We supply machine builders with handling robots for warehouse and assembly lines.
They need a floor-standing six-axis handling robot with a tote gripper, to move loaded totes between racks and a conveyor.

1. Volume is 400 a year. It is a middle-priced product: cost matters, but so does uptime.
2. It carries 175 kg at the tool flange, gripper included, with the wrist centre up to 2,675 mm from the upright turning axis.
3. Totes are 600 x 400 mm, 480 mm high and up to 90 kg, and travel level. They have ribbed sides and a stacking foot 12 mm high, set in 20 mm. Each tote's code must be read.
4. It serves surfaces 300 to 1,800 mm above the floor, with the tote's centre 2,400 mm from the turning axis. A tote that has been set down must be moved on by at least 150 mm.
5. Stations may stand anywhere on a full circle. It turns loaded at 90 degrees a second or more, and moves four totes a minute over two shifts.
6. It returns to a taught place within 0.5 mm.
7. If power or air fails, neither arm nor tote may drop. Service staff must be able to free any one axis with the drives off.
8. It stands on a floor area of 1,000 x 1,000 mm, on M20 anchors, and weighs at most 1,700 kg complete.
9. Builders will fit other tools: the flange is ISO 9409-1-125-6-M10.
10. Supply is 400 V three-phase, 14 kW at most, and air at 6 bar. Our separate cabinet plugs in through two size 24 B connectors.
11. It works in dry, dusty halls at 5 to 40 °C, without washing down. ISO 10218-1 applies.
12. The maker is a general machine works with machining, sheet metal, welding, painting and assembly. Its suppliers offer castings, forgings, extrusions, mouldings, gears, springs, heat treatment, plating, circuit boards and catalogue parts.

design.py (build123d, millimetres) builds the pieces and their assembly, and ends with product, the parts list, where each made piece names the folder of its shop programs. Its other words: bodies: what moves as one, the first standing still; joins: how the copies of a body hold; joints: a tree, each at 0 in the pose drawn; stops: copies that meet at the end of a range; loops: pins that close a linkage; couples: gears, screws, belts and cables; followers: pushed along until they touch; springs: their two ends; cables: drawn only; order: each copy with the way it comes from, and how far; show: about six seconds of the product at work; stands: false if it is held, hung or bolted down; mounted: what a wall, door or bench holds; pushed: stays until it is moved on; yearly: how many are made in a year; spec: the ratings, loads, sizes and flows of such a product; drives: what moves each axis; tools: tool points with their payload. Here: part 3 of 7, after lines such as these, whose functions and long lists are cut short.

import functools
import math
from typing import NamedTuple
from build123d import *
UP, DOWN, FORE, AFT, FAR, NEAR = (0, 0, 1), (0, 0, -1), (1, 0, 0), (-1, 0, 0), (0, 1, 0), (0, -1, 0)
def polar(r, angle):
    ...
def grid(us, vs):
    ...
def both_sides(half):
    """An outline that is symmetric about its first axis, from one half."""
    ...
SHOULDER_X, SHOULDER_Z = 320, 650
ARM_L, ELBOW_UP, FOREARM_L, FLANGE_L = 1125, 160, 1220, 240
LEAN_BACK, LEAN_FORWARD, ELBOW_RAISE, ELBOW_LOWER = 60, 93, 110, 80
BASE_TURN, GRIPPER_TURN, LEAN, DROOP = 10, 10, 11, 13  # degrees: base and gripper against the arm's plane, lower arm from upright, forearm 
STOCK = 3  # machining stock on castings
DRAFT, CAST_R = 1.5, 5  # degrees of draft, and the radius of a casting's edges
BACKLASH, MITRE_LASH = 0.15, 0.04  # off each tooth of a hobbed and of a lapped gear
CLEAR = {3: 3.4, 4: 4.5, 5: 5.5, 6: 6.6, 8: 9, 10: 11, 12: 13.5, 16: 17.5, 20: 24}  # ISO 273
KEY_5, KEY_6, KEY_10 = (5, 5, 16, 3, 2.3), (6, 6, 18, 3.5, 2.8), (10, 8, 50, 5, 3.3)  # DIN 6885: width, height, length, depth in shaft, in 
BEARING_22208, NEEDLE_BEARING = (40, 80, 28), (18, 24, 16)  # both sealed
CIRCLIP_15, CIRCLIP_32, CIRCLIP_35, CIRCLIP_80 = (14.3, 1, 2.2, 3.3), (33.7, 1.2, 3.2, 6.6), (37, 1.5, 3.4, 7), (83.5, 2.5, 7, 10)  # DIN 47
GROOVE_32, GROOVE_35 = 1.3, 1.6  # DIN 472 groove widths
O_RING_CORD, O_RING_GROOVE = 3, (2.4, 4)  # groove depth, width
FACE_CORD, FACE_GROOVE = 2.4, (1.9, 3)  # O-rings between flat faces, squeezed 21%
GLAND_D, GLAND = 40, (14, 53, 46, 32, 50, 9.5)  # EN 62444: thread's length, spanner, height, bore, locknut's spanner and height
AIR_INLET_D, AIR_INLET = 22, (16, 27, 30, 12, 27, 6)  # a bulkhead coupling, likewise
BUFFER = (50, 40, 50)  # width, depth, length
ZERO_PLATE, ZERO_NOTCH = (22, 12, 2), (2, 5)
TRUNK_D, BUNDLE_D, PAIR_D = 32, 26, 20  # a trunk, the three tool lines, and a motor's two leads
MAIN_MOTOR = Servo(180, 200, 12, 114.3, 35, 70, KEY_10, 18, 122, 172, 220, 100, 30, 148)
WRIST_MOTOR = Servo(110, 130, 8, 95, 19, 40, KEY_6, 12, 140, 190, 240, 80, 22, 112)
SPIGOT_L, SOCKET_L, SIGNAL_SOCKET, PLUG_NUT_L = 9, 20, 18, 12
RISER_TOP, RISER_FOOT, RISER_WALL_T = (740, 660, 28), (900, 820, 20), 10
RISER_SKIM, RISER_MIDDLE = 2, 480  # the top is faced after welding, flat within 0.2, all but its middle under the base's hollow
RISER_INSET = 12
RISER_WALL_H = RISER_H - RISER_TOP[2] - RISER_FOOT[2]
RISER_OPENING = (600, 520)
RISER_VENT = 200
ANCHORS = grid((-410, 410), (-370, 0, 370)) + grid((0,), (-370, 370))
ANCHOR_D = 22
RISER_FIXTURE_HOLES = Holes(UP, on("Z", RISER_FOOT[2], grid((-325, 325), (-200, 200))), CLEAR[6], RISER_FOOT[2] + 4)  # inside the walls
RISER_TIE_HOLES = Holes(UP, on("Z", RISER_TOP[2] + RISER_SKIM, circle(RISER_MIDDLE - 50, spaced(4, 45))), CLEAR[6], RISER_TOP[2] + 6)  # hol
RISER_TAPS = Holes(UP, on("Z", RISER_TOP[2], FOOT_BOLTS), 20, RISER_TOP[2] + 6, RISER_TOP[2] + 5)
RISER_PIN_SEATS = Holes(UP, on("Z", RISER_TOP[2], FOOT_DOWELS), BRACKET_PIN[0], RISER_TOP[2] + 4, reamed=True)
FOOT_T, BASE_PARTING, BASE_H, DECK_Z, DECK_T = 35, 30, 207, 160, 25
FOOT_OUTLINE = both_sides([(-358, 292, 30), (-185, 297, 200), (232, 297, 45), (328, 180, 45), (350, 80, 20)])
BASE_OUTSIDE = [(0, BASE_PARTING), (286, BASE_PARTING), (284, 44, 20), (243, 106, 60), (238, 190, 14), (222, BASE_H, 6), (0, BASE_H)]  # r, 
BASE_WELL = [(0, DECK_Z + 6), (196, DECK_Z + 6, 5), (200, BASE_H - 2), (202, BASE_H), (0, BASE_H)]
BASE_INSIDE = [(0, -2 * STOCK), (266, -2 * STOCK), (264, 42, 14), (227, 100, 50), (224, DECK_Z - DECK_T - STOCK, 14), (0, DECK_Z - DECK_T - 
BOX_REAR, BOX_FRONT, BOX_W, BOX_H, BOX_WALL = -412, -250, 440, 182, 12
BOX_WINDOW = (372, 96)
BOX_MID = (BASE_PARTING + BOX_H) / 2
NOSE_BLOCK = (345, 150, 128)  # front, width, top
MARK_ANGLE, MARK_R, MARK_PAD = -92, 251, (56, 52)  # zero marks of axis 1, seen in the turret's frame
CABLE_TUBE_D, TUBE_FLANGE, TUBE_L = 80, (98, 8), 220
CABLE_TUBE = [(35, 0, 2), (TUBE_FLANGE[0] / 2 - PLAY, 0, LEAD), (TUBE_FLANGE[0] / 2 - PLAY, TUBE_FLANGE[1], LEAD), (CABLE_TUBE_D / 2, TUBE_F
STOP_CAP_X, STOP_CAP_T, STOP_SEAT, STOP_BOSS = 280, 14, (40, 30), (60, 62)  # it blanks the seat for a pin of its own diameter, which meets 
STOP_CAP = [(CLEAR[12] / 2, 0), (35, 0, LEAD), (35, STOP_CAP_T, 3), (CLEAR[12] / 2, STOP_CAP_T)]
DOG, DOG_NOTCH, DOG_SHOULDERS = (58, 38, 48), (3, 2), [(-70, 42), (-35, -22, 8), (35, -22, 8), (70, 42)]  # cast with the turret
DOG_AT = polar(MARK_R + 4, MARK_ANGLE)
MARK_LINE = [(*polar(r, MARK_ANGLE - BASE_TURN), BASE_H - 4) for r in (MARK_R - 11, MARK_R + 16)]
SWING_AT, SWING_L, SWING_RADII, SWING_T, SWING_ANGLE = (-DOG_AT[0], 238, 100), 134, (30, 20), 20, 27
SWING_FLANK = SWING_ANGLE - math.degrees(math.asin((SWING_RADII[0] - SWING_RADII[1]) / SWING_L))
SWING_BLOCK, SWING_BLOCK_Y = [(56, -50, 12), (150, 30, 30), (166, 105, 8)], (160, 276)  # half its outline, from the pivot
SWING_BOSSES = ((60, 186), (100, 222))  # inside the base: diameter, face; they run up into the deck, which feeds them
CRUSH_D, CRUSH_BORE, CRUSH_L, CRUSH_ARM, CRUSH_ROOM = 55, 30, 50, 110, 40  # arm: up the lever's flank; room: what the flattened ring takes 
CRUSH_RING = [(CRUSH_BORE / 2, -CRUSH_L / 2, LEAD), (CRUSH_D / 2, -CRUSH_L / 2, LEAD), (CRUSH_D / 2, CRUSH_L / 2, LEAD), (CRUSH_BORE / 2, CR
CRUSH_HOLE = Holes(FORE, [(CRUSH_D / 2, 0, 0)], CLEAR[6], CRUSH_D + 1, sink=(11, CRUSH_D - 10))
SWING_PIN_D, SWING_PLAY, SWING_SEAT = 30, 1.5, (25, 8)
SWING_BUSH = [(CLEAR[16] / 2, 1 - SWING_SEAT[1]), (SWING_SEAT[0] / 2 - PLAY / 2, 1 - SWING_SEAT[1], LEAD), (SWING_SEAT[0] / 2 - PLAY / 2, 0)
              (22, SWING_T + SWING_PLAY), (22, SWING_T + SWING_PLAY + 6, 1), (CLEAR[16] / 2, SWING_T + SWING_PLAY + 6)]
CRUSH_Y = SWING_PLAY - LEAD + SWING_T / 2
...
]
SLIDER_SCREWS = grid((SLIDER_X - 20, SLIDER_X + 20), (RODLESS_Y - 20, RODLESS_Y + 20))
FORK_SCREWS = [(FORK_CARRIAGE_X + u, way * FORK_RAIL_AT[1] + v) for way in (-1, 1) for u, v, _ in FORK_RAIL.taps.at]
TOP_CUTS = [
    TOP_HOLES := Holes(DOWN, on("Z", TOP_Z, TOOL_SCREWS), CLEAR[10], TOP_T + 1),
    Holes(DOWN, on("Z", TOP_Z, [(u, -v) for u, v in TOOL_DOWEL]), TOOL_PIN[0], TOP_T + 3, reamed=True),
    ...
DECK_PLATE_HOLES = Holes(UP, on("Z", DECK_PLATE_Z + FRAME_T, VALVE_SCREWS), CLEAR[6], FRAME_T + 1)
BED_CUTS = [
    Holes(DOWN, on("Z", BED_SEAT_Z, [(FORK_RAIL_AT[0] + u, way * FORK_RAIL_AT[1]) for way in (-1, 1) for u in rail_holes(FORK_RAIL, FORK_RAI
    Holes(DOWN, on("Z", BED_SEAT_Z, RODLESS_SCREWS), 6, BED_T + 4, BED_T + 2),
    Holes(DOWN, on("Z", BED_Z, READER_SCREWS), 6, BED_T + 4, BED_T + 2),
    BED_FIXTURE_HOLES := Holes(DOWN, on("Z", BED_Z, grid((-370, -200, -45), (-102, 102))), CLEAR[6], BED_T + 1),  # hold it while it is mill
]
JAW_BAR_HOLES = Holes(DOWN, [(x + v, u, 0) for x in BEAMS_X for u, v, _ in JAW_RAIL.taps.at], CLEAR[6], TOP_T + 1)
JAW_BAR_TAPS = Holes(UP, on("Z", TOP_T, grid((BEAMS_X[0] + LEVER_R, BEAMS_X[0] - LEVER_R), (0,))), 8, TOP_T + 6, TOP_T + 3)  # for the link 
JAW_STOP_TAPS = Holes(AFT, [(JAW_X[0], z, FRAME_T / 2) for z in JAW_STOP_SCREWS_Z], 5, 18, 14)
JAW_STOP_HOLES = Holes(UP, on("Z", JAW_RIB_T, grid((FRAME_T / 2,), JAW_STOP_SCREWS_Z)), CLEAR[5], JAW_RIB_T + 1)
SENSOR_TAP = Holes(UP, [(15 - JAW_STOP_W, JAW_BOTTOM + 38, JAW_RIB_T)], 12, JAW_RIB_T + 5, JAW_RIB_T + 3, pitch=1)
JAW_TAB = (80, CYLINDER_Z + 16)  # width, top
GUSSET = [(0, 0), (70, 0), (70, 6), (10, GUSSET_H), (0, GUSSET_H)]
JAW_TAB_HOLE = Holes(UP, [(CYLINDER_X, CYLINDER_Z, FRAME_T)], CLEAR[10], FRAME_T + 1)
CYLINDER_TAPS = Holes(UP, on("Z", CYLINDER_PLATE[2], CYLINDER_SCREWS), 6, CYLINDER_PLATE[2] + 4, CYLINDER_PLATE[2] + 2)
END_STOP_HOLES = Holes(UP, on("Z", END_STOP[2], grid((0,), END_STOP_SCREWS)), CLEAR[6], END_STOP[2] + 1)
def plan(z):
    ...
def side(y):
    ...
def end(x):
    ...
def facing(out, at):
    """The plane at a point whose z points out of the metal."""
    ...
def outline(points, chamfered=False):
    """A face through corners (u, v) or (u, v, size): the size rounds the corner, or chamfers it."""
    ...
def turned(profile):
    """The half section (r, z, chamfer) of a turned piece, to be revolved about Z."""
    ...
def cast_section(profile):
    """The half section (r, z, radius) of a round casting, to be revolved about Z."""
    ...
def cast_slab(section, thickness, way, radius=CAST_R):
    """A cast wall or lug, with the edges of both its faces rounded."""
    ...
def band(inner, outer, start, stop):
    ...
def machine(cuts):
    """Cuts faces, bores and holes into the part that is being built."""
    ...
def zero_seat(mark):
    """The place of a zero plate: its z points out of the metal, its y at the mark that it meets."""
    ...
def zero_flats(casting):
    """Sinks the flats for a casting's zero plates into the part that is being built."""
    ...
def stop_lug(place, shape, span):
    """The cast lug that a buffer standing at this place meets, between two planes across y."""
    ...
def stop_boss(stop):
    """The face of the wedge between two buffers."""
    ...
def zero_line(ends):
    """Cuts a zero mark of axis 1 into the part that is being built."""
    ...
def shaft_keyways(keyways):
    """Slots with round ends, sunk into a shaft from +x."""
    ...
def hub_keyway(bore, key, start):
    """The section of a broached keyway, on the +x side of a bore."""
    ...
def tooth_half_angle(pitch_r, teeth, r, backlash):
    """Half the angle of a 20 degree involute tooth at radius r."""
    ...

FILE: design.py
def tooth_gaps(gear):
    """The ring that a hob takes out of a blank; a tooth stands on +x."""
    pitch_r = gear.module * gear.teeth / 2
    root, tip, fillet_h = pitch_r - 1.25 * gear.module, tip_r(gear) + 0.2, (0.38 if gear.teeth < 50 else 0.2) * gear.module

    def spot(tooth, way, r, wider=0):
        angle = 2 * math.pi * tooth / gear.teeth + way * (tooth_half_angle(pitch_r, gear.teeth, r, BACKLASH) + wider / r)
        return Vector(r * math.cos(angle), r * math.sin(angle))

    edges, low, foot = [], root + fillet_h, 0.6 * fillet_h
    for k in range(gear.teeth):
        edges += [Edge.make_line(spot(k, -1, root, foot), spot(k, -1, low)),
                  Edge.make_three_point_arc(spot(k, -1, low), spot(k, -1, pitch_r), spot(k, -1, tip)),
                  Edge.make_line(spot(k, -1, tip), spot(k, 1, tip)),
                  Edge.make_three_point_arc(spot(k, 1, tip), spot(k, 1, pitch_r), spot(k, 1, low)),
                  Edge.make_line(spot(k, 1, low), spot(k, 1, root, foot)),
                  Edge.make_line(spot(k, 1, root, foot), spot(k + 1, -1, root, foot))]
    return plan(gear.start) * Face(Wire.make_circle(tip + 2), [Wire(edges)])


def box_corners(x0, x1, y0, y1):
    return [(x0, y0), (x1, y0), (x1, y1), (x0, y1)]


def seal_groove(line):
    """The plan of an O-ring's groove, which runs round the edge of a face."""
    return Face(line.outer_wire().offset_2d(FACE_GROOVE[1] / 2), [line.outer_wire().offset_2d(-FACE_GROOVE[1] / 2)])


def two_circles(first, second, apart):
    """The outline round two circles of these radii, the second at +x."""
    lean = math.degrees(math.acos((first - second) / apart))
    a, b = Vector(*polar(first, lean)), Vector(apart, 0) + Vector(*polar(second, lean))
    c, d = Vector(b.X, -b.Y), Vector(a.X, -a.Y)
    return Face(Wire([Edge.make_three_point_arc(a, (-first, 0), d), Edge.make_line(d, c), Edge.make_three_point_arc(c, (apart + second, 0), b), Edge.make_line(b, a)]))


# ================================================================ riser
def make_riser_top():
    with BuildPart() as top:
        with BuildSketch():
            RectangleRounded(*RISER_TOP[:2], 12)
            Circle(RISER_VENT / 2, mode=Mode.SUBTRACT)
        extrude(amount=RISER_TOP[2] + RISER_SKIM)
        with BuildSketch(plan(RISER_TOP[2])):  # the base's seat
            Rectangle(*RISER_TOP[:2])
            Circle(RISER_MIDDLE / 2, mode=Mode.SUBTRACT)
        extrude(amount=RISER_SKIM, mode=Mode.SUBTRACT)
        machine([RISER_TAPS, RISER_PIN_SEATS, RISER_TIE_HOLES])
    return top.part


def make_riser_foot():
    with BuildPart() as foot:
        with BuildSketch():
            RectangleRounded(*RISER_FOOT[:2], 30)
            RectangleRounded(*RISER_OPENING, 40, mode=Mode.SUBTRACT)
            with Locations(ANCHORS):
                Circle(ANCHOR_D / 2, mode=Mode.SUBTRACT)
        extrude(amount=RISER_FOOT[2])
        machine([RISER_FIXTURE_HOLES])
    return foot.part


def plain_plate(length, width, thickness):
    with BuildPart() as plate:
        with BuildSketch():
            Rectangle(length, width)
        extrude(amount=thickness)
    return plate.part


def make_riser_side():
    return plain_plate(RISER_TOP[0] - 2 * RISER_INSET, RISER_WALL_H, RISER_WALL_T)


def make_riser_end():
    return plain_plate(RISER_TOP[1] - 2 * RISER_INSET - 2 * RISER_WALL_T, RISER_WALL_H, RISER_WALL_T)


# ================================================================ base
def beside_lever(way, corners):
    """Corners given outward from the flank of the tipped stop lever and along it, about its pivot."""
    return [(*tuple(Vector(way * (SWING_RADII[0] + u), v).rotate(Axis.Z, -way * SWING_FLANK))[:2], *radius) for u, v, *radius in corners]


def swing_notch():
    """The room in which the stop lever tips and crushes its rings, about its pivot."""
    cheek = [(3, -5), (CRUSH_D - 15, CRUSH_ARM - CRUSH_ROOM), (CRUSH_D - 15, 2 * CRUSH_ARM)]
    with BuildSketch(mode=Mode.PRIVATE) as notch:
        add(outline(beside_lever(1, cheek) + beside_lever(-1, cheek[::-1])))
        Circle(SWING_RADII[0] + 6)
    return notch.face()


@functools.cache
def base_body():
    """The outside as cast: foot, cone, connector box and the two stop blocks."""
    with BuildPart() as body:
        extrude(plan(-STOCK) * outline(FOOT_OUTLINE), FOOT_T + 2 + STOCK, dir=UP)
        fillet(body.faces().sort_by(Axis.Z)[-1].edges(), 5)
        lean = (BOX_H - BASE_PARTING) * math.tan(math.radians(DRAFT))
        box = [(-BOX_W / 2, BASE_PARTING), (BOX_W / 2, BASE_PARTING), (BOX_W / 2 - lean, BOX_H, 10), (lean - BOX_W / 2, BOX_H, 10)]
        extrude(end(BOX_REAR) * outline(box), -BOX_REAR - 85, dir=FORE)  # the box's cheeks run on into the cone
        add(cast_slab(plan(BASE_PARTING - CAST_R) * outline(both_sides([(200, NOSE_BLOCK[1] / 2, 14), (NOSE_BLOCK[0], NOSE_BLOCK[1] / 2, 14)])), NOSE_BLOCK[2] - BASE_PARTING + CAST_R, UP))
        revolve(cast_section(BASE_OUTSIDE), Axis.Z)
        (x, y, z), (back, face) = SWING_AT, SWING_BLOCK_Y
        add(cast_slab(side(face) * Pos(x, z) * outline(SWING_BLOCK + [(-u, v, r) for u, v, r in reversed(SWING_BLOCK)]), face - back, NEAR))
        extrude(side(y) * Pos(x, z) * swing_notch(), face - back, dir=FAR, mode=Mode.SUBTRACT)
        for way in (-1, 1):  # the crush rings' pockets
            pocket = beside_lever(way, [(u, v, CAST_R) for u, v in box_corners(-3, CRUSH_D, CRUSH_ARM - CRUSH_ROOM, 2 * CRUSH_ARM)])
            extrude(side(y + CRUSH_Y - CRUSH_L / 2 - 2) * Pos(x, z) * outline(pocket), face - back, dir=FAR, mode=Mode.SUBTRACT)
        revolve(cast_section(BASE_WELL), Axis.Z, mode=Mode.SUBTRACT)
        with BuildSketch(plan(BASE_PARTING)):  # rib with the zero mark
            with PolarLocations(MARK_R - 16, 1, MARK_ANGLE - BASE_TURN):
                RectangleRounded(*MARK_PAD, 8)
        extrude(amount=BASE_H - 4 - BASE_PARTING, taper=DRAFT)
    return body.part


@functools.cache
def base_room():
    with BuildPart() as room:
        revolve(cast_section(BASE_INSIDE), Axis.Z)
        revolve(band(0, CABLE_TUBE_D - 2 * STOCK, 100, DECK_Z + 7), Axis.Z)
        with BuildSketch(end(BOX_REAR + 20)):
            with Locations((0, BOX_MID)):
                RectangleRounded(BOX_W - 2 * BOX_WALL - 8, BOX_H - BASE_PARTING - 2 * BOX_WALL, 10)
        extrude(amount=BOX_FRONT - BOX_REAR - 20)
        with BuildSketch(end(-255)):
            with Locations((0, (BASE_PARTING + BOX_WALL + DECK_Z - DECK_T - 6) / 2)):
                RectangleRounded(BOX_W - 2 * BOX_WALL - 8, DECK_Z - DECK_T - 6 - BASE_PARTING - BOX_WALL, 10)
        extrude(amount=160)
        with BuildSketch(end(BOX_REAR - 1)):
            with Locations((0, BOX_MID)):
                RectangleRounded(*BOX_WINDOW, 12)
        extrude(amount=25)
        with BuildSketch(plan(-2 * STOCK)):  # hollow of the stop block
            with Locations((NOSE_BLOCK[0] - 85, 0)):
                RectangleRounded(130, NOSE_BLOCK[1] - 36, 12)
        extrude(amount=NOSE_BLOCK[2] - 30 + 2 * STOCK, taper=DRAFT)
        with BuildSketch(plan(STOP_BOSS[1])):  # bosses behind the stop pin's seat and the lever's screw
            SlotCenterPoint((NOSE_BLOCK[0], 0), (STOP_CAP_X, 0), STOP_BOSS[0])
        extrude(amount=NOSE_BLOCK[2], mode=Mode.SUBTRACT)
        for d, face in SWING_BOSSES:
            with BuildSketch(side(face)):
                with Locations((SWING_AT[0], (SWING_AT[2] + DECK_Z) / 2)):
                    SlotCenterToCenter(DECK_Z - SWING_AT[2], d, rotation=90)
            extrude(amount=face - SWING_BLOCK_Y[1], mode=Mode.SUBTRACT)
    return room.part


def make_base():
    with BuildPart() as base:
        add(base_body())
        add(base_room(), mode=Mode.SUBTRACT)
        machine(BASE_CUTS)
        zero_line(MARK_LINE)
    return base.part


def make_swing_stop():
    """Its pivot is the origin, and it points along +x."""
    with BuildPart() as lever:
        with BuildSketch():
            add(two_circles(*SWING_RADII, SWING_L))
            Circle(SWING_PIN_D / 2, mode=Mode.SUBTRACT)
        extrude(amount=SWING_T)
    return lever.part

# ================================================================ turret
@functools.cache
def turret_wall():
    """The wall that runs from the shoulder back to the balancer's near ear, arched over the harness."""
    with BuildPart() as wall:
        extrude(side(-60) * outline(WALL_SIDE), 220, dir=FAR)
        extrude(plan(FLOOR_Z - 10) * outline(WALL_PLAN), 500, dir=UP, mode=Mode.INTERSECT)
        extrude(side(-60) * outline(WALL_ARCH), 220, dir=FAR, mode=Mode.SUBTRACT)
        fillet([edge for edge in wall.edges() - wall.edges().filter_by(Axis.Z) - wall.edges().filter_by(Axis.Y) if edge.bounding_box().max.Z > FLOOR_Z], CAST_R)
        add(cast_slab(plan(BROW_Z[0]) * outline(WALL_BROW), BROW_Z[1] - BROW_Z[0], UP))
        x, y, z, length, width, height = WALL_BLOCK
        add(cast_slab(Pos(x, y, z - height / 2) * outline([(u, v, 8) for u, v in both_sides([(-length / 2, width / 2), (length / 2, width / 2)])]), height, UP))
        with BuildSketch(side(EAR_Y + STOCK)):
            with Locations((TRUNNION_X, TRUNNION_Z)):
                Circle(EAR_BOSS / 2)
        extrude(amount=20)
        with BuildSketch(side(EAR_FACE)):
            with Locations(EAR_BOSSES):
                Circle(EAR_BOSS_SIZE[0] / 2)
        extrude(amount=EAR_BOSS_SIZE[1], taper=15)
        with BuildSketch(side(60)):
            with Locations((TRUNNION_X, TRUNNION_Z)):
                Circle(EAR_RECESS[0] / 2 + 1)
        extrude(amount=60 - EAR_Y + EAR_T, mode=Mode.SUBTRACT)
    return wall.part


@functools.cache
def turret_upright():
    """Ring for reducer 2, cowl round its motor, and the hollow leg under them."""
    with BuildPart() as upright:
        with BuildSketch(side(RING_2_Y[1] + STOCK)):
            with Locations(J2):
                Circle(RING_2_D / 2)
        extrude(amount=RING_2_Y[1] + STOCK - RING_2_Y[0])
        with BuildSketch(side(RING_2_Y[0])):
            with Locations(J2):
                Circle(COWL_D / 2)
        extrude(amount=RING_2_Y[0] - COWL_Y)
        rims = upright.edges().filter_by(GeomType.CIRCLE).group_by(Axis.Y)
        fillet([*rims[0], rims[1].sort_by(SortBy.RADIUS)[-1]], 6)
        add(cast_slab(side(COWL_Y) * outline(LEG_OUTLINE), RING_2_Y[1] - 3 - COWL_Y, FAR))
        add(cast_slab(plan(WALL_WEB_Z[0]) * outline(WALL_WEB), WALL_WEB_Z[1] - WALL_WEB_Z[0], UP))
        with BuildSketch(side(MOTOR_2_Y + 8)) as cowl:
            with Locations(J2):
                Circle(COWL_BORE / 2)
            with Locations((SHOULDER_X, COWL_FLOOR)):
                Rectangle(COWL_D, 100, align=(Align.CENTER, Align.MAX), mode=Mode.SUBTRACT)
            fillet(cowl.vertices().group_by(Axis.Y)[0], 30)
        extrude(amount=60, mode=Mode.SUBTRACT)
        with BuildSketch(side(MOTOR_2_Y + 8)):
            with Locations(J2):
                Circle(122)
        extrude(amount=8 + STOCK)
        extrude(side(COWL_Y) * outline(LEG_RECESS), 10, dir=FAR, mode=Mode.SUBTRACT)
        with BuildSketch(side(COWL_Y + 10)):
            for x, z, w, h in LEG_PADS:
                with Locations((x, z)):
                    RectangleRounded(w, h, 5)
        extrude(amount=6)
    return upright.part


@functools.cache
def turret_casting():
    with BuildPart() as turret:
        extrude(plan(FLOOR_Z - FLOOR_T) * outline(FLOOR_OUTLINE), FLOOR_T, dir=UP)
        fillet(turret.edges().filter_by(Plane.XY), CAST_R)
        add(turret_upright())
        add(turret_wall())
        floor = turret.faces().filter_by(Axis.Z).filter_by_position(Axis.Z, FLOOR_Z - 1, FLOOR_Z + 1).sort_by(SortBy.AREA)[-1]
        fillet(floor.inner_wires().edges(), CAST_R)
        add(cast_slab(side(SHOULDER_LUG_Y[0] - 8) * outline(SHOULDER_WEB), RING_2_Y[1] + 3 - SHOULDER_LUG_Y[0], FAR))
        add([stop_lug(place, SHOULDER_LUG, SHOULDER_LUG_Y) for place in SHOULDER_LUGS])
        zero_flats("turret")
        revolve(cast_section(TURRET_DOME), Axis.Z)
        revolve(Pos(*MOTOR_1_AT) * cast_section(PEDESTAL), Axis((*MOTOR_1_AT, 0), UP))
        with BuildSketch(plan(MOTOR_1_Z - MOTOR_PAD[1])):
            with Locations(MOTOR_1_AT):
                RectangleRounded(MOTOR_PAD[0], MOTOR_PAD[0], 22)
        extrude(amount=MOTOR_PAD[1] + STOCK)
        extrude(plan(SKIRT_Z - STOCK) * Pos(*DOG_AT) * outline(DOG_SHOULDERS), FLOOR_Z - FLOOR_T + 4 - SKIRT_Z, dir=UP)
        with BuildSketch(plan(SKIRT_Z - STOCK)):  # the dog of axis 1
            with Locations(DOG_AT):
                RectangleRounded(*DOG[:2], CAST_R)
        extrude(amount=STOCK - DOG[2], taper=DRAFT)
        for (x, y, z), length in ((DRAIN_1_TAP.at[0], 30), (FILL_1_TAP.at[0], 90)):
            with BuildSketch(side(y)):
                with Locations((x, z + 4)):
                    RectangleRounded(42, 46, 10)
            extrude(amount=-length)
        with BuildSketch(plan(FLOOR_Z - 5)):
            with Locations(BRACKET_PAD[:2]):
                RectangleRounded(*BRACKET_PAD[2:], 12)
        extrude(amount=BRACKET_Z + STOCK - FLOOR_Z + 5)
        # cored rooms: gear chamber, pedestal, reducer seat, leg, ear
        revolve(cast_section([(0, SKIRT_Z - 10), (CHAMBER_D / 2, SKIRT_Z - 10), (CHAMBER_D / 2, CHAMBER_TOP, 5), (CROWN_BORE / 2, CHAMBER_TOP), (CROWN_BORE / 2, CROWN_Z + 10), (0, CROWN_Z + 10)]), Axis.Z, mode=Mode.SUBTRACT)
        with BuildSketch(plan(PEDESTAL_FLOOR)):
            with Locations(MOTOR_1_AT):
                Circle(PEDESTAL_BORE / 2)
        extrude(amount=MOTOR_1_Z, mode=Mode.SUBTRACT)
        for d, y in ((REDUCER_2.pilot - 2 * STOCK, -22), (MAIN_MOTOR.spigot - 2 * STOCK, COWL_Y)):
            with BuildSketch(side(y)):
                with Locations(J2):
                    Circle(d / 2)
            extrude(amount=y - 30, mode=Mode.SUBTRACT)
        for room, y in zip(LEG_ROOMS, (-46, -2)):
            extrude(side(COWL_Y + 24) * outline(room), y - COWL_Y - 24, dir=FAR, mode=Mode.SUBTRACT)
        with BuildSketch(side(COWL_Y)):
            with Locations(LEG_SLOT[:2]):
                RectangleRounded(*LEG_SLOT[2:], 10)
            with Locations(LEG_PORTS):
                Circle(11)
        extrude(amount=-30, mode=Mode.SUBTRACT)
        with BuildSketch(side(20)):
            with Locations(LEG_PRINT_AT):
                Circle(LEG_PRINT_D / 2)
        extrude(amount=30, mode=Mode.SUBTRACT)
        with BuildSketch(side(EAR_Y + 10)):
            with Locations((TRUNNION_X, TRUNNION_Z)):
                Circle(PIVOT_BORE / 2 - STOCK)
        extrude(amount=60, mode=Mode.SUBTRACT)
    return turret.part


def make_turret():
    with BuildPart() as turret:
        add(turret_casting())
        machine(TURRET_CUTS)
        zero_line(DOG_LINE)
    return turret.part


# ================================================================ balancer castings
@functools.cache
def bracket_casting():
    inner = CAN_Y + EAR_GAP / 2 + EAR_RELIEF
    with BuildPart() as bracket:
        with BuildSketch(plan(BRACKET_Z - STOCK)):
            with Locations((BRACKET_PAD[0], (153 + BRACKET_FAR - 3) / 2)):
                RectangleRounded(210, BRACKET_FAR - 3 - 153, 14)
        extrude(amount=BRACKET_T + 2 + STOCK)
        beam = [(BRACKET_PAD[0] + u, y, 12) for u, y in box_corners(-99, 99, BRACKET_BEAM[0], inner + 9)]
        add(cast_slab(plan(BRACKET_Z + 10) * outline(beam), BRACKET_BEAM[1] - 10, UP))
        add(cast_slab(side(inner) * outline(BRACKET_EAR), BRACKET_FAR - 6 - inner, FAR))
        with BuildSketch(side(inner)):
            with Locations((TRUNNION_X, TRUNNION_Z)):
                Circle(EAR_RECESS[0] / 2 + 10)
        extrude(amount=inner - BRACKET_FAR)
        with BuildSketch(side(inner)):
            with Locations((TRUNNION_X, TRUNNION_Z)):
                Circle(PIVOT_BORE / 2 - STOCK)
        extrude(amount=-60, mode=Mode.SUBTRACT)
    return bracket.part


def make_balancer_bracket():
    with BuildPart() as bracket:
        add(bracket_casting())
        machine(BRACKET_CUTS)
    return bracket.part


@functools.cache
def can_body():
    """The can lies along z, its pivot bosses along y."""
    with BuildPart() as body:
        revolve(cast_section([(0, CAN_REAR - STOCK), *CAN_OUTSIDE, (0, CAN_NOSE + STOCK)]), Axis.Z)
        with BuildSketch(Plane.XZ):
            Circle(CAN_BOSS_D / 2)
        extrude(amount=CAN_BOSS_Y + STOCK, both=True)
    return body.part


@functools.cache
def can_room():
    with BuildPart() as room:
        revolve(cast_section([(0, CAN_REAR - STOCK), (CAN_BORE / 2, CAN_REAR - STOCK), (CAN_BORE / 2, CAN_SEAT, 3), *CAN_STEPS, (GUIDE_D / 2 - STOCK, CAN_STEPS[-1][1]), (GUIDE_D / 2 - STOCK, CAN_NOSE + STOCK), (0, CAN_NOSE + STOCK)]), Axis.Z)
    return room.part


def make_balancer_can():
    with BuildPart() as can:
        add(can_body())
        add(can_room(), mode=Mode.SUBTRACT)
        machine(CAN_CUTS)
    return can.part


# ================================================================ lower arm
def arm_section(z, rear, front, near, far, wall=0):
    """A box section with draft from the parting; outside, its near face lies sunk between two rims."""
    rear, front, near, far = rear + wall, front - wall, near + wall, far - wall
    slope = math.tan(math.radians(2))
    a, b = (ARM_PARTING - near + ARM_RIM[1]) * slope, (far - ARM_PARTING) * slope
    if wall:
        return plan(z) * outline([(rear + a, near, 8), (front - a, near, 8), (front - b, far, 8), (rear + b, far, 8)])
    rim, w = near - ARM_RIM[1], ARM_RIM[0]
    return plan(z) * outline([(rear, ARM_PARTING), (rear + a, rim, ARM_CORNER), (rear + a + w, rim, 10), (rear + a + w + 14, near, 10), (front - a - w - 14, near, 10), (front - a - w, rim, 10),
                              (front - a, rim, ARM_CORNER), (front, ARM_PARTING), (front - b, far, ARM_CORNER + 6), (rear + b, far, ARM_CORNER + 6)])


def hub_section(profile, z):
    """The half section (r, y, radius) of a hub at height z, and its axis."""
    return Pos(0, 0, z) * outline(profile), Axis((0, 0, z), FAR)


def can_relief(wall=0):
    """The half section and the axis of the room that the balancer can takes, in the frame of the arm as it leans right back."""
    r, start, stop, corner = CAN_RELIEF
    place = Rot(0, LEAN_BACK, 0) * Pos(TRUNNION_X - SHOULDER_X, CAN_Y, TRUNNION_Z - SHOULDER_Z) * Rot(0, 90 - crank_aim(-LEAN_BACK)[1], 0)
    return place * cast_section([(0, start), (r + wall, start), (r + wall, stop + wall, corner + wall), (0, stop + wall + 12)]), Axis(place)


def head_track(wall=0):
    """The half section and the axis of the room in which the elbow's lugs swing."""
    r, floor = (size + wall for size in HEAD_TRACK)
    return hub_section([(0, floor - 30), (r + 12, floor - 30), (r, floor), (0, floor)], ARM_L)


@functools.cache
def arm_body():
    with BuildPart() as body:
        loft([arm_section(*row) for row in ARM_ROWS])
        revolve(*can_relief(), mode=Mode.SUBTRACT)
        for d, z in ((FOOT_D - 30, 0), (HEAD_D - 16, ARM_L)):
            revolve(*hub_section([(0, 0), (d / 2, 0), (d / 2, 300), (0, 300)], z), mode=Mode.SUBTRACT)
        inner, outer, start, stop = STOP_LAND
        with BuildSketch(side(STOP_LAND_Y[0])) as land:
            with BuildLine():
                CenterArc((0, 0), (inner + outer) / 2, start, stop - start)
            trace(line_width=outer - inner)
            fillet(land.vertices(), 8)
        extrude(amount=STOP_LAND_Y[0] - STOP_LAND_Y[1])
        with BuildSketch(side(HEAD_LAND[4] + 22)):
            with Locations(HEAD_LAND[:2]):
                RectangleRounded(HEAD_LAND[2] + 8, HEAD_LAND[3] + 8, 12)
        extrude(amount=22, taper=10)
        revolve(*head_track(), mode=Mode.SUBTRACT)
        for stop in (FOOT_STOP, HEAD_STOP):
            extrude(stop_boss(stop), BUFFER[1], dir=FAR)
        with BuildSketch(side(HEAD_Y[0] + 2)):
            with Locations((0, ARM_L)), PolarLocations(HEAD_LUG[1], 1, HEAD_LUG[0]):
                RectangleRounded(*HEAD_LUG[2:4], CAST_R)
        extrude(amount=-HEAD_LUG[4])
        for x, z, w, h, y in ARM_PADS:
            with BuildSketch(side(y + 22)):
                with Locations((x, z)):
                    RectangleRounded(w + 8, h + 8, 19)
            extrude(amount=22, taper=10)
        with BuildSketch(facing(WINDOW_OUT, WINDOW_AT).offset(-9)):
            RectangleRounded(WINDOW_COVER[0] + 8, WINDOW_COVER[1] + 8, 14)
        extrude(amount=9, taper=20)
        revolve(*hub_section(ARM_FOOT, 0))
        revolve(*hub_section(ARM_HEAD, ARM_L))
        with BuildSketch(side(FOOT_Y[1] - 10)):  # crank boss
            with Locations((-CRANK_R, 0)):
                Circle(37)
        extrude(amount=FOOT_Y[1] - 10 - PIN_Y, taper=3)
        zero_flats("lower arm")
    return body.part


@functools.cache
def arm_room():
    with BuildPart() as room:
        loft([arm_section(*row, ARM_WALL) for row in ARM_ROWS])
        revolve(*can_relief(ARM_WALL), mode=Mode.SUBTRACT)
        revolve(*head_track(ARM_WALL), mode=Mode.SUBTRACT)
        revolve(*hub_section([(0, 0), (FOOT_D / 2 - 6, 0), (FOOT_D / 2 - 6, FOOT_FLOOR + 2), (FOOT_D / 2 - 30, FOOT_FLOOR + 2), (FOOT_D / 2 - 30, 300), (0, 300)], 0), mode=Mode.SUBTRACT)
        revolve(*hub_section([(0, 0), (HEAD_D / 2 - 2, 0), (HEAD_D / 2 - 2, HEAD_FLOOR + 2), (130, HEAD_FLOOR + 2), (130, 300), (0, 300)], ARM_L), mode=Mode.SUBTRACT)
        for d, y, floor, opening, z in ((FOOT_D, FOOT_Y[1], FOOT_FLOOR, FOOT_OPENING, 0), (HEAD_D, HEAD_Y[1], HEAD_FLOOR, HEAD_OPENING, ARM_L)):
            revolve(*hub_section([(0, floor), (d / 2 - 17, floor, 7), (d / 2 - 17, y - 15, 7), (opening / 2, y - 15), (opening / 2, y + STOCK + 1), (0, y + STOCK + 1)], z))
        with BuildSketch(side(PIN_Y - 62)):
            with Locations((-CRANK_R - 8, 0)):
                RectangleRounded(92, 76, 37)
        extrude(amount=-70, mode=Mode.SUBTRACT)
        with BuildSketch(side(PIN_Y + 1)):
            with Locations((-CRANK_R, 0)):
                Circle(BEARING_22208[0] / 2 - STOCK)
        extrude(amount=70)
        with BuildSketch(side(ARM_PARTING - 20)):
            with Locations((0, ARM_PORT[0])):
                RectangleRounded(*ARM_PORT[1:], 12)
            with Locations((WINDOW_AT[0], ARM_WINDOW[0])):
                RectangleRounded(*ARM_WINDOW[1:], 16)
        extrude(amount=130)
        with BuildSketch(side(ARM_PARTING)):
            with Locations(grid(GLANDS_X, (HARNESS_Z,))):
                Circle(TRUNK_D / 2)
        extrude(amount=-75)
    return room.part


def make_lower_arm():
    with BuildPart() as arm:
        add(arm_body())
        add(arm_room(), mode=Mode.SUBTRACT)
        machine(ARM_CUTS)
    return arm.part


# ================================================================ elbow
@functools.cache
def elbow_casting():
    axis = (0, ELBOW_UP)
    lobes = [(y, ELBOW_UP + z) for y, z in (MOTOR_5_AT, MOTOR_4_AT)]
    rear = GEARBOX_X
    with BuildPart() as elbow:
        with BuildSketch(side(RING_3_Y[1] + STOCK)):
            Circle(RING_3_D / 2)
        extrude(amount=RING_3_Y[1] + STOCK - RING_3_Y[0])
        fillet(elbow.edges().filter_by(GeomType.CIRCLE).sort_by(Axis.Y)[0], 7)
        add(cast_slab(side(RING_3_Y[0]) * outline(ELBOW_SIDE), ELBOW_WALL_Y - RING_3_Y[0], FAR))
        add(cast_slab(side(ELBOW_WALL_Y) * outline(ELBOW_LUG), 30, FAR))
        add([stop_lug(place, STOP_LUG, STOP_LUG_Y) for place in STOP_LUGS])
        zero_flats("elbow")
        with BuildSketch(side(RING_3_Y[0])):
            RectangleRounded(172, 172, 22)
        extrude(amount=RING_3_Y[0] - MOTOR_3_Y + STOCK)
        start, stop, thickness, near = ELBOW_RIB
        run = Vector(stop[0] - start[0], 0, stop[1] - start[1])
        rib = Plane((start[0], 0, start[1]), run, run.cross(Vector(FAR)))
        extrude(rib * outline([(0, RING_3_Y[0] + 5), (0, RING_3_Y[0] - 2), (run.length - 14, near, 8), (run.length - 3, near), (run.length - 3, RING_3_Y[0] + 5)]), thickness, dir=rib.z_dir)
        extrude(end(GEARBOX_FRONT - 19) * outline([(near, stop[1], 6), (RING_3_Y[0] + 5, stop[1]), (RING_3_Y[0] + 5, ELBOW_UP), (-70, ELBOW_UP - 85)]), 17, dir=FORE)
        # gearbox
        with BuildSketch(end(rear)):
            with Locations(axis):
                Circle(GEARBOX_D / 2)
            with Locations((110, ELBOW_UP - 5)):
                Rectangle(40, 96)
        extrude(amount=GEARBOX_FRONT - 6 - rear)
        for at, front in zip(lobes, LOBE_ENDS):
            revolve(facing(FORE, (0, *at)).location * cast_section([(0, rear), (LOBE_D / 2, rear), (LOBE_D / 2 - 2, front, 14), (0, front)]), Axis((0, *at), FORE))
        with BuildSketch(end(rear)):
            with Locations((0, lobes[0][1] + 10)):
                Rectangle(2 * lobes[1][0], 80)
        extrude(amount=LOBE_ENDS[0] - 30 - rear)
        extrude(end(rear - STOCK) * Pos(*axis) * outline(MOTOR_PLATE_OUTLINE), 22 + STOCK, dir=FORE)
        revolve(facing(FORE, (0, *axis)).location * cast_section([(0, GEARBOX_ROOM_END), (FOREARM_FLANGE_D / 2, GEARBOX_ROOM_END, 6), (FOREARM_FLANGE_D / 2, GEARBOX_FRONT + STOCK), (0, GEARBOX_FRONT + STOCK)]), Axis((0, *axis), FORE))
        # cored rooms
        for d, front, at in ((GEARBOX_ROOM, GEARBOX_ROOM_END, axis), (94, GEARBOX_FRONT + 10, axis), (LOBE_ROOM, LOBE_ROOM_ENDS[0], lobes[0]), (LOBE_ROOM, LOBE_ROOM_ENDS[1], lobes[1])):
            with BuildSketch(end(front)):
                with Locations(at):
                    Circle(d / 2)
            extrude(amount=rear - STOCK - front, mode=Mode.SUBTRACT)
        for d, y in ((REDUCER_3.pilot - 2 * STOCK, 132), (MAIN_MOTOR.spigot - 2 * STOCK, MOTOR_3_Y - 10)):
            with BuildSketch(side(y)):
                Circle(d / 2)
            extrude(amount=y - RING_3_Y[1] - 10, mode=Mode.SUBTRACT)
    return elbow.part


def make_elbow_housing():
    with BuildPart() as elbow:
        add(elbow_casting())
        extrude(end(GEARBOX_X) * Pos(0, ELBOW_UP) * outline(MOTOR_PLATE_OUTLINE), STOCK, dir=AFT, mode=Mode.SUBTRACT)  # the motor plate's seat
        machine(ELBOW_CUTS)
    return elbow.part


# ================================================================ forearm
@functools.cache
def forearm_body():
    with BuildPart() as body:
        rear = [(0, FOREARM_NOSE - STOCK), (50 + STOCK, FOREARM_NOSE - STOCK), (50 + STOCK, GEARBOX_FRONT - STOCK), (FOREARM_FLANGE_D / 2 - 1, GEARBOX_FRONT - STOCK)]
        revolve(cast_section([*rear, *FOREARM_OUTSIDE, (0, BELL_X + STOCK)]), Axis.Z)
        for plane, way in ((side, -1), (end, 1)):
            with BuildSketch(plane(TUBE_D / 2 - 6)):
                with Locations((0, FOREARM_PAD[0])):
                    RectangleRounded(FOREARM_PAD[2] + 4, FOREARM_PAD[1] + 4, 10)
            extrude(amount=way * (FOREARM_PAD[3] - TUBE_D / 2 + 6), taper=8)
        zero_flats("forearm")
    return body.part


@functools.cache
def forearm_room():
    with BuildPart() as room:
        revolve(cast_section([(0, FOREARM_NOSE - STOCK), *FOREARM_INSIDE, (0, BELL_X + STOCK)]), Axis.Z)
    return room.part


def make_forearm():
    with BuildPart() as forearm:
        add(forearm_body())
        add(forearm_room(), mode=Mode.SUBTRACT)
        revolve(turned(FOREARM_TURNED), Axis.Z, mode=Mode.INTERSECT)
        revolve(band(FOREARM_SPOTS, BELL_D, FOREARM_FACE, FOREARM_FACE + 6), Axis.Z, mode=Mode.SUBTRACT)
        machine(FOREARM_CUTS)
    return forearm.part


# ================================================================ wrist castings
@functools.cache
def wrist_casting():
    with BuildPart() as wrist:
        revolve(cast_section([(0, SHROUD_Z - STOCK), *WRIST_OUTSIDE, (0, WRIST_NOSE)]), Axis.Z)
        rim = WRIST_FAR + PILOT_RIM[1] + STOCK
        far_boss = [(0, 0), (57, 0), (57, 46, 3), (PILOT_RIM[0] / 2, 48, 3), (PILOT_RIM[0] / 2, rim), (0, rim)]
        revolve(facing(FORE, (0, 0, 0)).location * cast_section(far_boss), Axis.X)
        with BuildSketch(Plane.YZ):
            Circle(TRUNNION_BOSS / 2)
        extrude(amount=-WRIST_NEAR - STOCK)
        with BuildSketch(Plane(zero_seat(ZERO_MARKS["wrist"][1]))):  # pad for the zero plate of axis 5
            RectangleRounded(ZERO_PLATE[0] + 4, ZERO_PLATE[1] + 4, 2)
        extrude(amount=-14)
        zero_flats("wrist")
        revolve(cast_section([(0, SHROUD_Z - STOCK), *WRIST_INSIDE, (0, WRIST_NOSE)]), Axis.Z, mode=Mode.SUBTRACT)
        for d, length in ((SIDE_BORE, 90), (TRUNNION_BORE, -90)):
            with BuildSketch(Plane.YZ):
                Circle(d / 2 - STOCK)
            extrude(amount=length, mode=Mode.SUBTRACT)
    return wrist.part


def make_wrist_body():
    with BuildPart() as wrist:
        add(wrist_casting())
        revolve(turned(WRIST_TURNED), Axis.Z, mode=Mode.INTERSECT)
        revolve(band(WRIST_SPOTS, BELL_D, WRIST_SHOULDER, WRIST_SHOULDER + 6), Axis.Z, mode=Mode.SUBTRACT)
        machine(WRIST_CUTS)
    return wrist.part

@functools.cache
def tilt_casting():
    along = facing(FORE, (0, 0, 0)).location
    with BuildPart() as tilt:
        with BuildSketch(side(CHEEK_FAR[1] + STOCK)):
            Circle(CHEEK_D / 2)
        extrude(amount=CHEEK_FAR[1] + STOCK - CHEEK_FAR[0])
        fillet(tilt.edges().filter_by(GeomType.CIRCLE).sort_by(Axis.Y)[0], 4)
        extrude(side(CHEEK_FAR[0] - 8) * outline(both_sides([(NOSE_CLEARANCE + 2, 32, 6), (132, 56, 8), (160, 40, 8)])), 30, dir=FAR)
        extrude(side(CHEEK_FAR[0] + 1) * outline(both_sides([(40, 102), (150, 56, 20), (160, 30, 6)])), 22, dir=FAR)
        extrude(side(CHEEK_NEAR[1]) * two_circles(*SIDE_RADII, CROSS_X), CHEEK_NEAR[1] - CHEEK_NEAR[0] + STOCK, dir=NEAR)
        extrude(side(CHEEK_NEAR[1] - 4) * outline(TILT_BRIDGE), CHEEK_FAR[0] - CHEEK_NEAR[1], dir=FAR)
        revolve(along * cast_section(TILT_OUTSIDE), Axis.X)
        revolve(along * cast_section(TILT_INSIDE), Axis.X, mode=Mode.SUBTRACT)
        for d, y in ((REDUCER_5.pilot - 2 * STOCK, CHEEK_FAR[0] - 1), (CHEEK_BORE, CHEEK_NEAR[0] - 10)):
            with BuildSketch(side(y)):
                Circle(d / 2)
            extrude(amount=-40, mode=Mode.SUBTRACT)
        zero_flats("tilting housing")
    return tilt.part


def make_tilting_housing():
    with BuildPart() as tilt:
        add(tilt_casting())
        machine(TILT_CUTS)
        with BuildSketch(side(-CLIP_Z)):  # circlip groove
            with Locations((CROSS_X, 0)):
                Circle(CIRCLIP_32[0] / 2)
        extrude(amount=GROOVE_32, mode=Mode.SUBTRACT)
    return tilt.part


# ================================================================ turned pieces
def turned_piece(profile, cuts=(), keyways=()):
    with BuildPart() as piece:
        revolve(turned(profile), Axis.Z)
        machine(cuts)
        if keyways:
            add(shaft_keyways(keyways), mode=Mode.SUBTRACT)
    return piece.part


def make_cable_tube():
    return turned_piece(CABLE_TUBE)


def make_stop_cap():
    return turned_piece(STOP_CAP)


def make_spring_plate():
    return turned_piece(SPRING_PLATE)


def make_balancer_rod():
    """Its spanner flats lie at the rear end, which never reaches the guide bush."""
    across_flats, width, middle = ROD_FLATS
    with BuildPart() as rod:
        revolve(turned(ROD), Axis.Z)
        with Locations([(way * (across_flats + ROD_D) / 2, 0, middle) for way in (-1, 1)]):
            Box(ROD_D, ROD_D, width, mode=Mode.SUBTRACT)
    return rod.part


def make_stop_bush():
    return turned_piece(SWING_BUSH)


def make_crush_ring():
    return turned_piece(CRUSH_RING, [CRUSH_HOLE])


def make_pinion_pin():
    return turned_piece(PINION_PIN)


def make_crank_pin():
    return turned_piece(CRANK_PIN, [PIN_TAP])


def make_eye_spacer():
    return turned_piece(EYE_SPACER)


def make_clip_post():
    return turned_piece(CLIP_POST)


def make_short_clip_post():
    return turned_piece(SHORT_POST)


def make_pivot_pin():
    return turned_piece(PIVOT_PIN, [PIVOT_HOLES])


def make_outer_shaft():
    return turned_piece(SHAFT_4, keyways=SHAFT_4_KEYS)


def make_middle_shaft():
    return turned_piece(SHAFT_5, keyways=SHAFT_5_KEYS)


def make_centre_shaft():
    return turned_piece(SHAFT_6, keyways=SHAFT_6_KEYS)


def make_cross_shaft():
    return turned_piece(CROSS_SHAFT, keyways=CROSS_KEYS)


def make_wrist_trunnion():
    return turned_piece(TRUNNION, [TRUNNION_HOLES])


def make_idler_pin():
    return turned_piece(IDLER_PIN)


def make_reducer_cover():
    return turned_piece(REDUCER_COVER, [REDUCER_COVER_HOLES])


def make_tool_flange():
    return turned_piece(TOOL_FLANGE, TOOL_FLANGE_CUTS)


def make_gripper_adapter():
    return turned_piece(ADAPTER, ADAPTER_CUTS)


def make_coupling():
    with BuildPart() as coupling:
        revolve(turned(COUPLING), Axis.Z)
        extrude(hub_keyway(WRIST_MOTOR.shaft, KEY_6, 0), COUPLING_L, dir=UP, mode=Mode.SUBTRACT)
        machine([COUPLING_GRUB])
    return coupling.part


# ================================================================ gears
def spur_gear(blank, gear, keyway=(), cuts=()):
    """A turned blank with hobbed teeth; keyway is (bore, key, start, end)."""
    with BuildPart() as wheel:
        revolve(turned(blank), Axis.Z)
        extrude(tooth_gaps(gear), gear.end - gear.start, dir=UP, mode=Mode.SUBTRACT)
        if keyway:
            extrude(hub_keyway(*keyway[:3]), keyway[3] - keyway[2], dir=UP, mode=Mode.SUBTRACT)
        machine(cuts)
    return wheel.part


def make_centre_gear():
    return spur_gear(CENTRE_GEAR_BLANK, CENTRE_GEAR, cuts=CENTRE_GEAR_CUTS)


def make_turret_pinion():
    return spur_gear(PINION_1_BLANK, PINION_1, PINION_1_KEYWAY, [PINION_1_GRUB])


def make_long_pinion():
    return spur_gear(PINION_4_BLANK, PINION_4, PINION_KEYWAY, [PINION_GRUB])


def make_short_pinion():
    return spur_gear(PINION_5_BLANK, PINION_5, PINION_KEYWAY, [PINION_GRUB])


def make_roll_wheel():
    return spur_gear(WHEEL_4_BLANK, WHEEL_4, WHEEL_4_KEYWAY)


def make_bend_wheel():
    return spur_gear(WHEEL_5_BLANK, WHEEL_5, WHEEL_5_KEYWAY)


def make_wrist_spur_gear():
    return spur_gear(SPUR_BLANK, SPUR, SPUR_KEYWAY)


def make_idler_gear():
    return spur_gear(IDLER_BLANK, SPUR)


# ================================================================ balancer
def make_rod_eye():
    """The rod is screwed in from -x."""
    with BuildPart() as eye:
        extrude(plan(-EYE_W / 2) * eye_outline(), EYE_W, dir=UP)
        machine(EYE_CUTS)
        revolve(band(0, CIRCLIP_80[0], *EYE_GROOVE), Axis.Z, mode=Mode.SUBTRACT)
    return eye.part


def eye_outline():
    with BuildSketch() as shape:
        Circle(EYE_D / 2)
        Rectangle(EYE_L, EYE_SHANK, align=(Align.MAX, Align.CENTER))
        fillet(shape.vertices().filter_by_position(Axis.X, -EYE_D / 2, -1), 20)
    return shape.face()


def coil_spring(spring):
    with BuildPart() as coils:
        revolve(band(spring.outside - 2 * spring.wire, spring.outside, 0, SPRING_FITTED), Axis.Z)
    return coils.part


def make_outer_spring():
    return coil_spring(SPRINGS["Outer"])


def make_middle_spring():
    return coil_spring(SPRINGS["Middle"])


def make_inner_spring():
    return coil_spring(SPRINGS["Inner"])


# ================================================================ covers and plates
def round_cover(d, thickness, screws, holes=()):
    with BuildPart() as cover:
        with BuildSketch():
            Circle(d / 2)
            with Locations(screws):
                Circle(CLEAR[6] / 2, mode=Mode.SUBTRACT)
            for x, size in holes:
                with Locations((x, 0)):
                    Circle(size / 2, mode=Mode.SUBTRACT)
        extrude(amount=thickness)
    return cover.part


def make_can_lid():
    return round_cover(LID_D, LID_T, LID_SCREWS, [(0, LID_VENT)])


def make_foot_cover():
    return round_cover(FOOT_COVER_D, COVER_T, FOOT_COVER_SCREWS, [*[(x, GROMMET[0]) for x in GROMMETS_X], (-CRANK_R, CRANK_NOTCH)])


def make_head_cover():
    return round_cover(HEAD_COVER_D, COVER_T, HEAD_COVER_SCREWS)


def make_window_cover():
    with BuildPart() as cover:
        with BuildSketch():
            RectangleRounded(*WINDOW_COVER, 10)
            with Locations(WINDOW_SCREWS):
                Circle(CLEAR[6] / 2, mode=Mode.SUBTRACT)
        extrude(amount=COVER_T)
    return cover.part


def make_connector_plate():
    with BuildPart() as plate:
        with BuildSketch():
            RectangleRounded(*PLATE[:2], 8)
            with Locations(SOCKET_PLACES):
                RectangleRounded(*SOCKET_CUTOUT, 2, mode=Mode.SUBTRACT)
            with Locations([*PLATE_SCREWS, (EARTH_STUD_U, 0)]):
                Circle(CLEAR[6] / 2, mode=Mode.SUBTRACT)
            with Locations((AIR_INLET_U, 0)):
                Circle(AIR_INLET_D / 2 + 0.25, mode=Mode.SUBTRACT)
            with Locations(CELL_AT):
                Circle(CELL_HOLDER_D / 2 + 0.25, mode=Mode.SUBTRACT)
            with Locations((BOARD_U, 0)):
                with Locations(BUTTONS):
                    Circle(BUTTON_HOLE / 2, mode=Mode.SUBTRACT)
        extrude(amount=PLATE[2])
        machine([SOCKET_TAPS, POST_HOLES])
    return plate.part


def make_brake_release_board():
    with BuildPart() as board:
        with BuildSketch():
            Rectangle(*BOARD[:2])
            with Locations(BOARD_POSTS):
                Circle(1.6, mode=Mode.SUBTRACT)
        extrude(amount=BOARD[2])
    return board.part


def make_cable_bracket():
    with BuildPart() as bracket:
        with BuildSketch():
            add(outline(CABLE_BRACKET))
            Circle(FOREARM_SPOTS / 2 + 0.5, mode=Mode.SUBTRACT)
            with Locations(GLAND_AT):
                Circle(GLAND_D / 2 + 0.25, mode=Mode.SUBTRACT)
            with Locations([FOREARM_SCREWS[k] for k in BRACKET_SCREWS]):
                Circle(CLEAR[12] / 2, mode=Mode.SUBTRACT)
        extrude(amount=BRACKET_SHEET)
    return bracket.part


def make_zero_plate():
    """A pair of these is glued on with their notches in line while a gauge holds the axis at its zero."""
    with BuildPart() as plate:
        with BuildSketch():
            Rectangle(*ZERO_PLATE[:2])
            with Locations((0, ZERO_PLATE[1] / 2)):
                Rectangle(*ZERO_NOTCH, align=(Align.CENTER, Align.MAX), mode=Mode.SUBTRACT)
        extrude(amount=ZERO_PLATE[2])
    return plate.part


def motor_plate_seal_line():
    wheel, pinion, bridge = MOTOR_PLATE_SEAL
    with BuildSketch() as line:
        Circle(wheel)
        with Locations(MOTOR_4_AT, MOTOR_5_AT):
            Circle(pinion)
        with Locations((0, bridge)):
            Rectangle(2 * MOTOR_4_AT[0], 70, align=(Align.CENTER, Align.MAX))
        fillet([corner for corner in line.vertices() if abs(corner.Y - bridge) < 0.01 or 10 < corner.Y < wheel], 12)
    return line.face()


def make_motor_plate():
    with BuildPart() as plate:
        extrude(outline(MOTOR_PLATE_OUTLINE), MOTOR_PLATE_T, dir=UP)
        extrude(plan(MOTOR_PLATE_T) * seal_groove(motor_plate_seal_line()), FACE_GROOVE[0], dir=DOWN, mode=Mode.SUBTRACT)
        machine(MOTOR_PLATE_CUTS)
    return plate.part


def make_side_cover():
    with BuildPart() as cover:
        extrude(two_circles(*SIDE_RADII, CROSS_X), SIDE_COVER_T, dir=UP)
        chamfer(cover.faces().sort_by(Axis.Z)[-1].edges(), SIDE_CHAMFER)
        extrude(two_circles(*SIDE_POCKET_RADII, CROSS_X), SIDE_POCKET, dir=UP, mode=Mode.SUBTRACT)
        extrude(seal_groove(two_circles(*SIDE_SEAL_RADII, CROSS_X)), FACE_GROOVE[0], dir=UP, mode=Mode.SUBTRACT)
        machine([SIDE_COVER_HOLES, *SIDE_PORTS])
    return cover.part


# ================================================================ gripper
def seat_plans(seats):
    """The outlines of milled seats (x, y, length, width)."""
    return [outline([(x + u, y + v, SEAT_R) for u, v in box_corners(-w / 2, w / 2, -h / 2, h / 2)]) for x, y, w, h in seats]


def flat_piece(face, thickness, z=0, cuts=(), seats=(), seats_z=0):
    with BuildPart() as piece:
        extrude(plan(z) * face, thickness, dir=UP)
        for shape in seat_plans(seats):
            extrude(plan(seats_z) * shape, SEAT_DEPTH, dir=UP, mode=Mode.SUBTRACT)
        machine(cuts)
    return piece.part


def windowed(corners, windows, radius):
    """An outline with windows (x, y, width, height) in it."""
    with BuildSketch() as shape:
        add(outline(corners))
        for x, y, w, h in windows:
            with Locations((x, y)):
                RectangleRounded(w, h, radius, mode=Mode.SUBTRACT)
    return shape.face()


def make_top_plate():
    return flat_piece(windowed(TOP_OUTLINE, TOP_WINDOWS, 20), TOP_T, TOP_Z, TOP_CUTS, BEAM_SEATS, TOP_Z)


def make_top_rib():
    return flat_piece(outline(RIB), FRAME_T)


def make_slotted_side():
    centres, w, h = SIDE_SLOTS
    return flat_piece(windowed(box_corners(*SIDE_X, -SIDE_H, 0), [(x, z, w, h) for x, z in centres], 12), FRAME_T)


def make_cross_bar():
    return plain_plate(2 * (SIDE_Y - FRAME_T), CROSS_BAR[2], FRAME_T)


def make_deck_plate():
    rear, front, width = DECK_PLATE
    return flat_piece(windowed(box_corners(rear, front, -width / 2, width / 2), DECK_WINDOWS, 20), FRAME_T, DECK_PLATE_Z, [DECK_PLATE_HOLES])


def make_hanger():
    return plain_plate(*HANGER, FRAME_T)


def make_bed_plate():
    return flat_piece(windowed(BED_OUTLINE, BED_WINDOWS, 20), BED_T, BED_Z, BED_CUTS, BED_SEATS, BED_Z)


def make_cylinder_plate():
    """Its origin is on the cylinder's axis."""
    w, h, t = CYLINDER_PLATE
    with BuildPart() as plate:
        with BuildSketch():
            with Locations((0, TOP_Z - CYLINDER_Z)):
                Rectangle(w, h, align=(Align.CENTER, Align.MAX))
        extrude(amount=t)
        machine([CYLINDER_TAPS])
    return plate.part


def make_cylinder_web():
    return plain_plate(CYLINDER_WEB_L, *CYLINDER_PLATE[1:])


def beam_pockets():
    with BuildSketch() as pockets:
        with Locations(grid((0,), BEAM_POCKETS)):
            RectangleRounded(*BEAM_POCKET[:2], 12)
    return pockets.faces()


def make_jaw_beam():
    pockets = beam_pockets()
    with BuildPart() as beam:
        Box(*BEAM, align=(Align.CENTER, Align.CENTER, Align.MAX))
        extrude(pockets, BEAM_POCKET[2], dir=DOWN, mode=Mode.SUBTRACT)
        machine(BEAM_CUTS)
    return beam.part


def make_end_stop():
    return flat_piece(outline(box_corners(-END_STOP[0] / 2, END_STOP[0] / 2, -END_STOP[1], 0)), END_STOP[2], cuts=[END_STOP_HOLES])


def make_jaw_plate():
    left, right, top = CYLINDER_X - JAW_TAB[0] / 2, CYLINDER_X + JAW_TAB[0] / 2, JAW_TAB[1]
    corners = [*box_corners(*JAW_X, JAW_BOTTOM + JAW_RIB_T, JAW_TOP)[:3], (right, JAW_TOP, 4), (right, top, 8), (left, top, 8), (left, JAW_TOP, 4), (JAW_X[0], JAW_TOP)]
    return flat_piece(windowed(corners, JAW_SLOTS, 10), FRAME_T, cuts=[JAW_TAB_HOLE, JAW_STOP_TAPS])

def make_jaw_bar():
    return flat_piece(outline(box_corners(*JAW_X, -JAW_RIB_W / 2, JAW_RIB_W / 2)), TOP_T, 0, [JAW_BAR_HOLES, JAW_BAR_TAPS], JAW_BAR_SEATS, TOP_T - SEAT_DEPTH)


def make_jaw_rib():
    return plain_plate(JAW_RIB_W, JAW_RIB_H, JAW_RIB_T)


def make_jaw_gusset():
    return flat_piece(outline(GUSSET), JAW_RIB_T)


def make_jaw_lever():
    with BuildPart() as lever:
        with BuildSketch():
            SlotCenterToCenter(2 * LEVER_R, LEVER_W)
        extrude(amount=LINK_T)
        machine(LEVER_CUTS)
    return lever.part


def make_jaw_link():
    with BuildPart() as link:
        with BuildSketch():
            SlotCenterPoint((LINK_L / 2, 0), (LINK_L, 0), LINK_W)
        extrude(amount=LINK_T)
        machine([LINK_EYES])
    return link.part


def make_link_pin():
    return turned_piece(LINK_PIN)


def bevel_off(edge, angle, length):
    """What is ground off a plate's edge to make a ramp: the edge runs along the place's x, and the plate lies toward its +y."""
    return edge * extrude(end(-length / 2) * outline([(-1, -math.tan(math.radians(angle))), (40, 40 * math.tan(math.radians(angle))), (-1, 40)]), length, dir=FORE, mode=Mode.PRIVATE)


def jaw_ledge_blank():
    """Its edge toward the tote lies at -y."""
    length, width = LEDGE
    windows = [(way * LEDGE_WINDOWS[0], (width - JAW_RIB_W) / 2, *LEDGE_WINDOWS[1:]) for way in (-1, 1)]
    return flat_piece(windowed(box_corners(-length / 2, length / 2, -width / 2, width / 2), windows, 10), JAW_RIB_T)


def make_jaw_ledge():
    blank, ramp = jaw_ledge_blank(), bevel_off(Pos(0, -LEDGE[1] / 2, LEDGE_BEVEL[0]), LEDGE_BEVEL[1], LEDGE[0] + 2)
    with BuildPart() as ledge:
        add(blank)
        add(ramp, mode=Mode.SUBTRACT)
    return ledge.part


def make_jaw_pad():
    return plain_plate(*JAW_PAD)


def make_jaw_catch():
    return plain_plate(JAW_CATCH_W, JAW_PAD[1], JAW_RIB_T)


def make_tote_stop():
    """Its x runs outward from the jaw plate's inner face."""
    return flat_piece(outline(box_corners(-JAW_STOP_W, FRAME_T + JAW_RIB_W, JAW_BOTTOM, JAW_TOP)), JAW_RIB_T, cuts=[JAW_STOP_HOLES, SENSOR_TAP])


def make_fork_cheek():
    return flat_piece(outline(FORK_CHEEK), FORK_T)


def make_fork():
    """A blade that pushes the released tote on, folded up and back to its carriages; a wing reaches to the slider."""
    t, r, half = FORK_T, FORK_BEND_R, FORK_W / 2
    section = [(FORK_REAR + FORK_TOP_L, FORK_TOP), (FORK_REAR, FORK_TOP, r + t), (FORK_REAR, FORK_Z - t, r + t), (FORK_REAR + FORK_TOP_L, FORK_Z - t),
               (FORK_REAR + FORK_TOP_L, FORK_Z), (FORK_REAR + t, FORK_Z, r), (FORK_REAR + t, FORK_TOP - t, r), (FORK_REAR + FORK_TOP_L, FORK_TOP - t)]
    with BuildPart() as fork:
        extrude(side(-half) * outline(section), FORK_W, dir=FAR)
        extrude(plan(FORK_Z - t) * outline([(FORK_REAR + r + t, -half), *FORK_BLADE, (FORK_REAR + r + t, half)]), t, dir=UP)
        for z, points, d in ((FORK_TOP, FORK_SCREWS, CLEAR[5]), (FORK_Z, FORK_SCREWS, FORK_ACCESS), (FORK_Z, SLIDER_SCREWS, CLEAR[6])):
            with BuildSketch(plan(z)):
                with Locations(points):
                    Circle(d / 2)
            extrude(amount=-t, mode=Mode.SUBTRACT)
    return fork.part


# ================================================================ bought: motors and reducers
def octagon(across, diagonal):
    cut = across - diagonal / math.sqrt(2)
    return outline([(u * across / 2, v * across / 2, cut) for u, v in ((1, 1), (-1, 1), (-1, -1), (1, -1))], chamfered=True)


def o_ring_groove(d, z):
    return band(d - 2 * O_RING_GROOVE[0], d + 2, z - O_RING_GROOVE[1] / 2, z + O_RING_GROOVE[1] / 2)


def socket_seats(motor):
    """The tips of a motor's power and signal sockets, on its +x side."""
    return (motor.frame / 2 - 2 + SOCKET_L, 0, -motor.socket_at), (motor.cap / 2 + SOCKET_L, 0, -(motor.brake_l + motor.length) / 2)
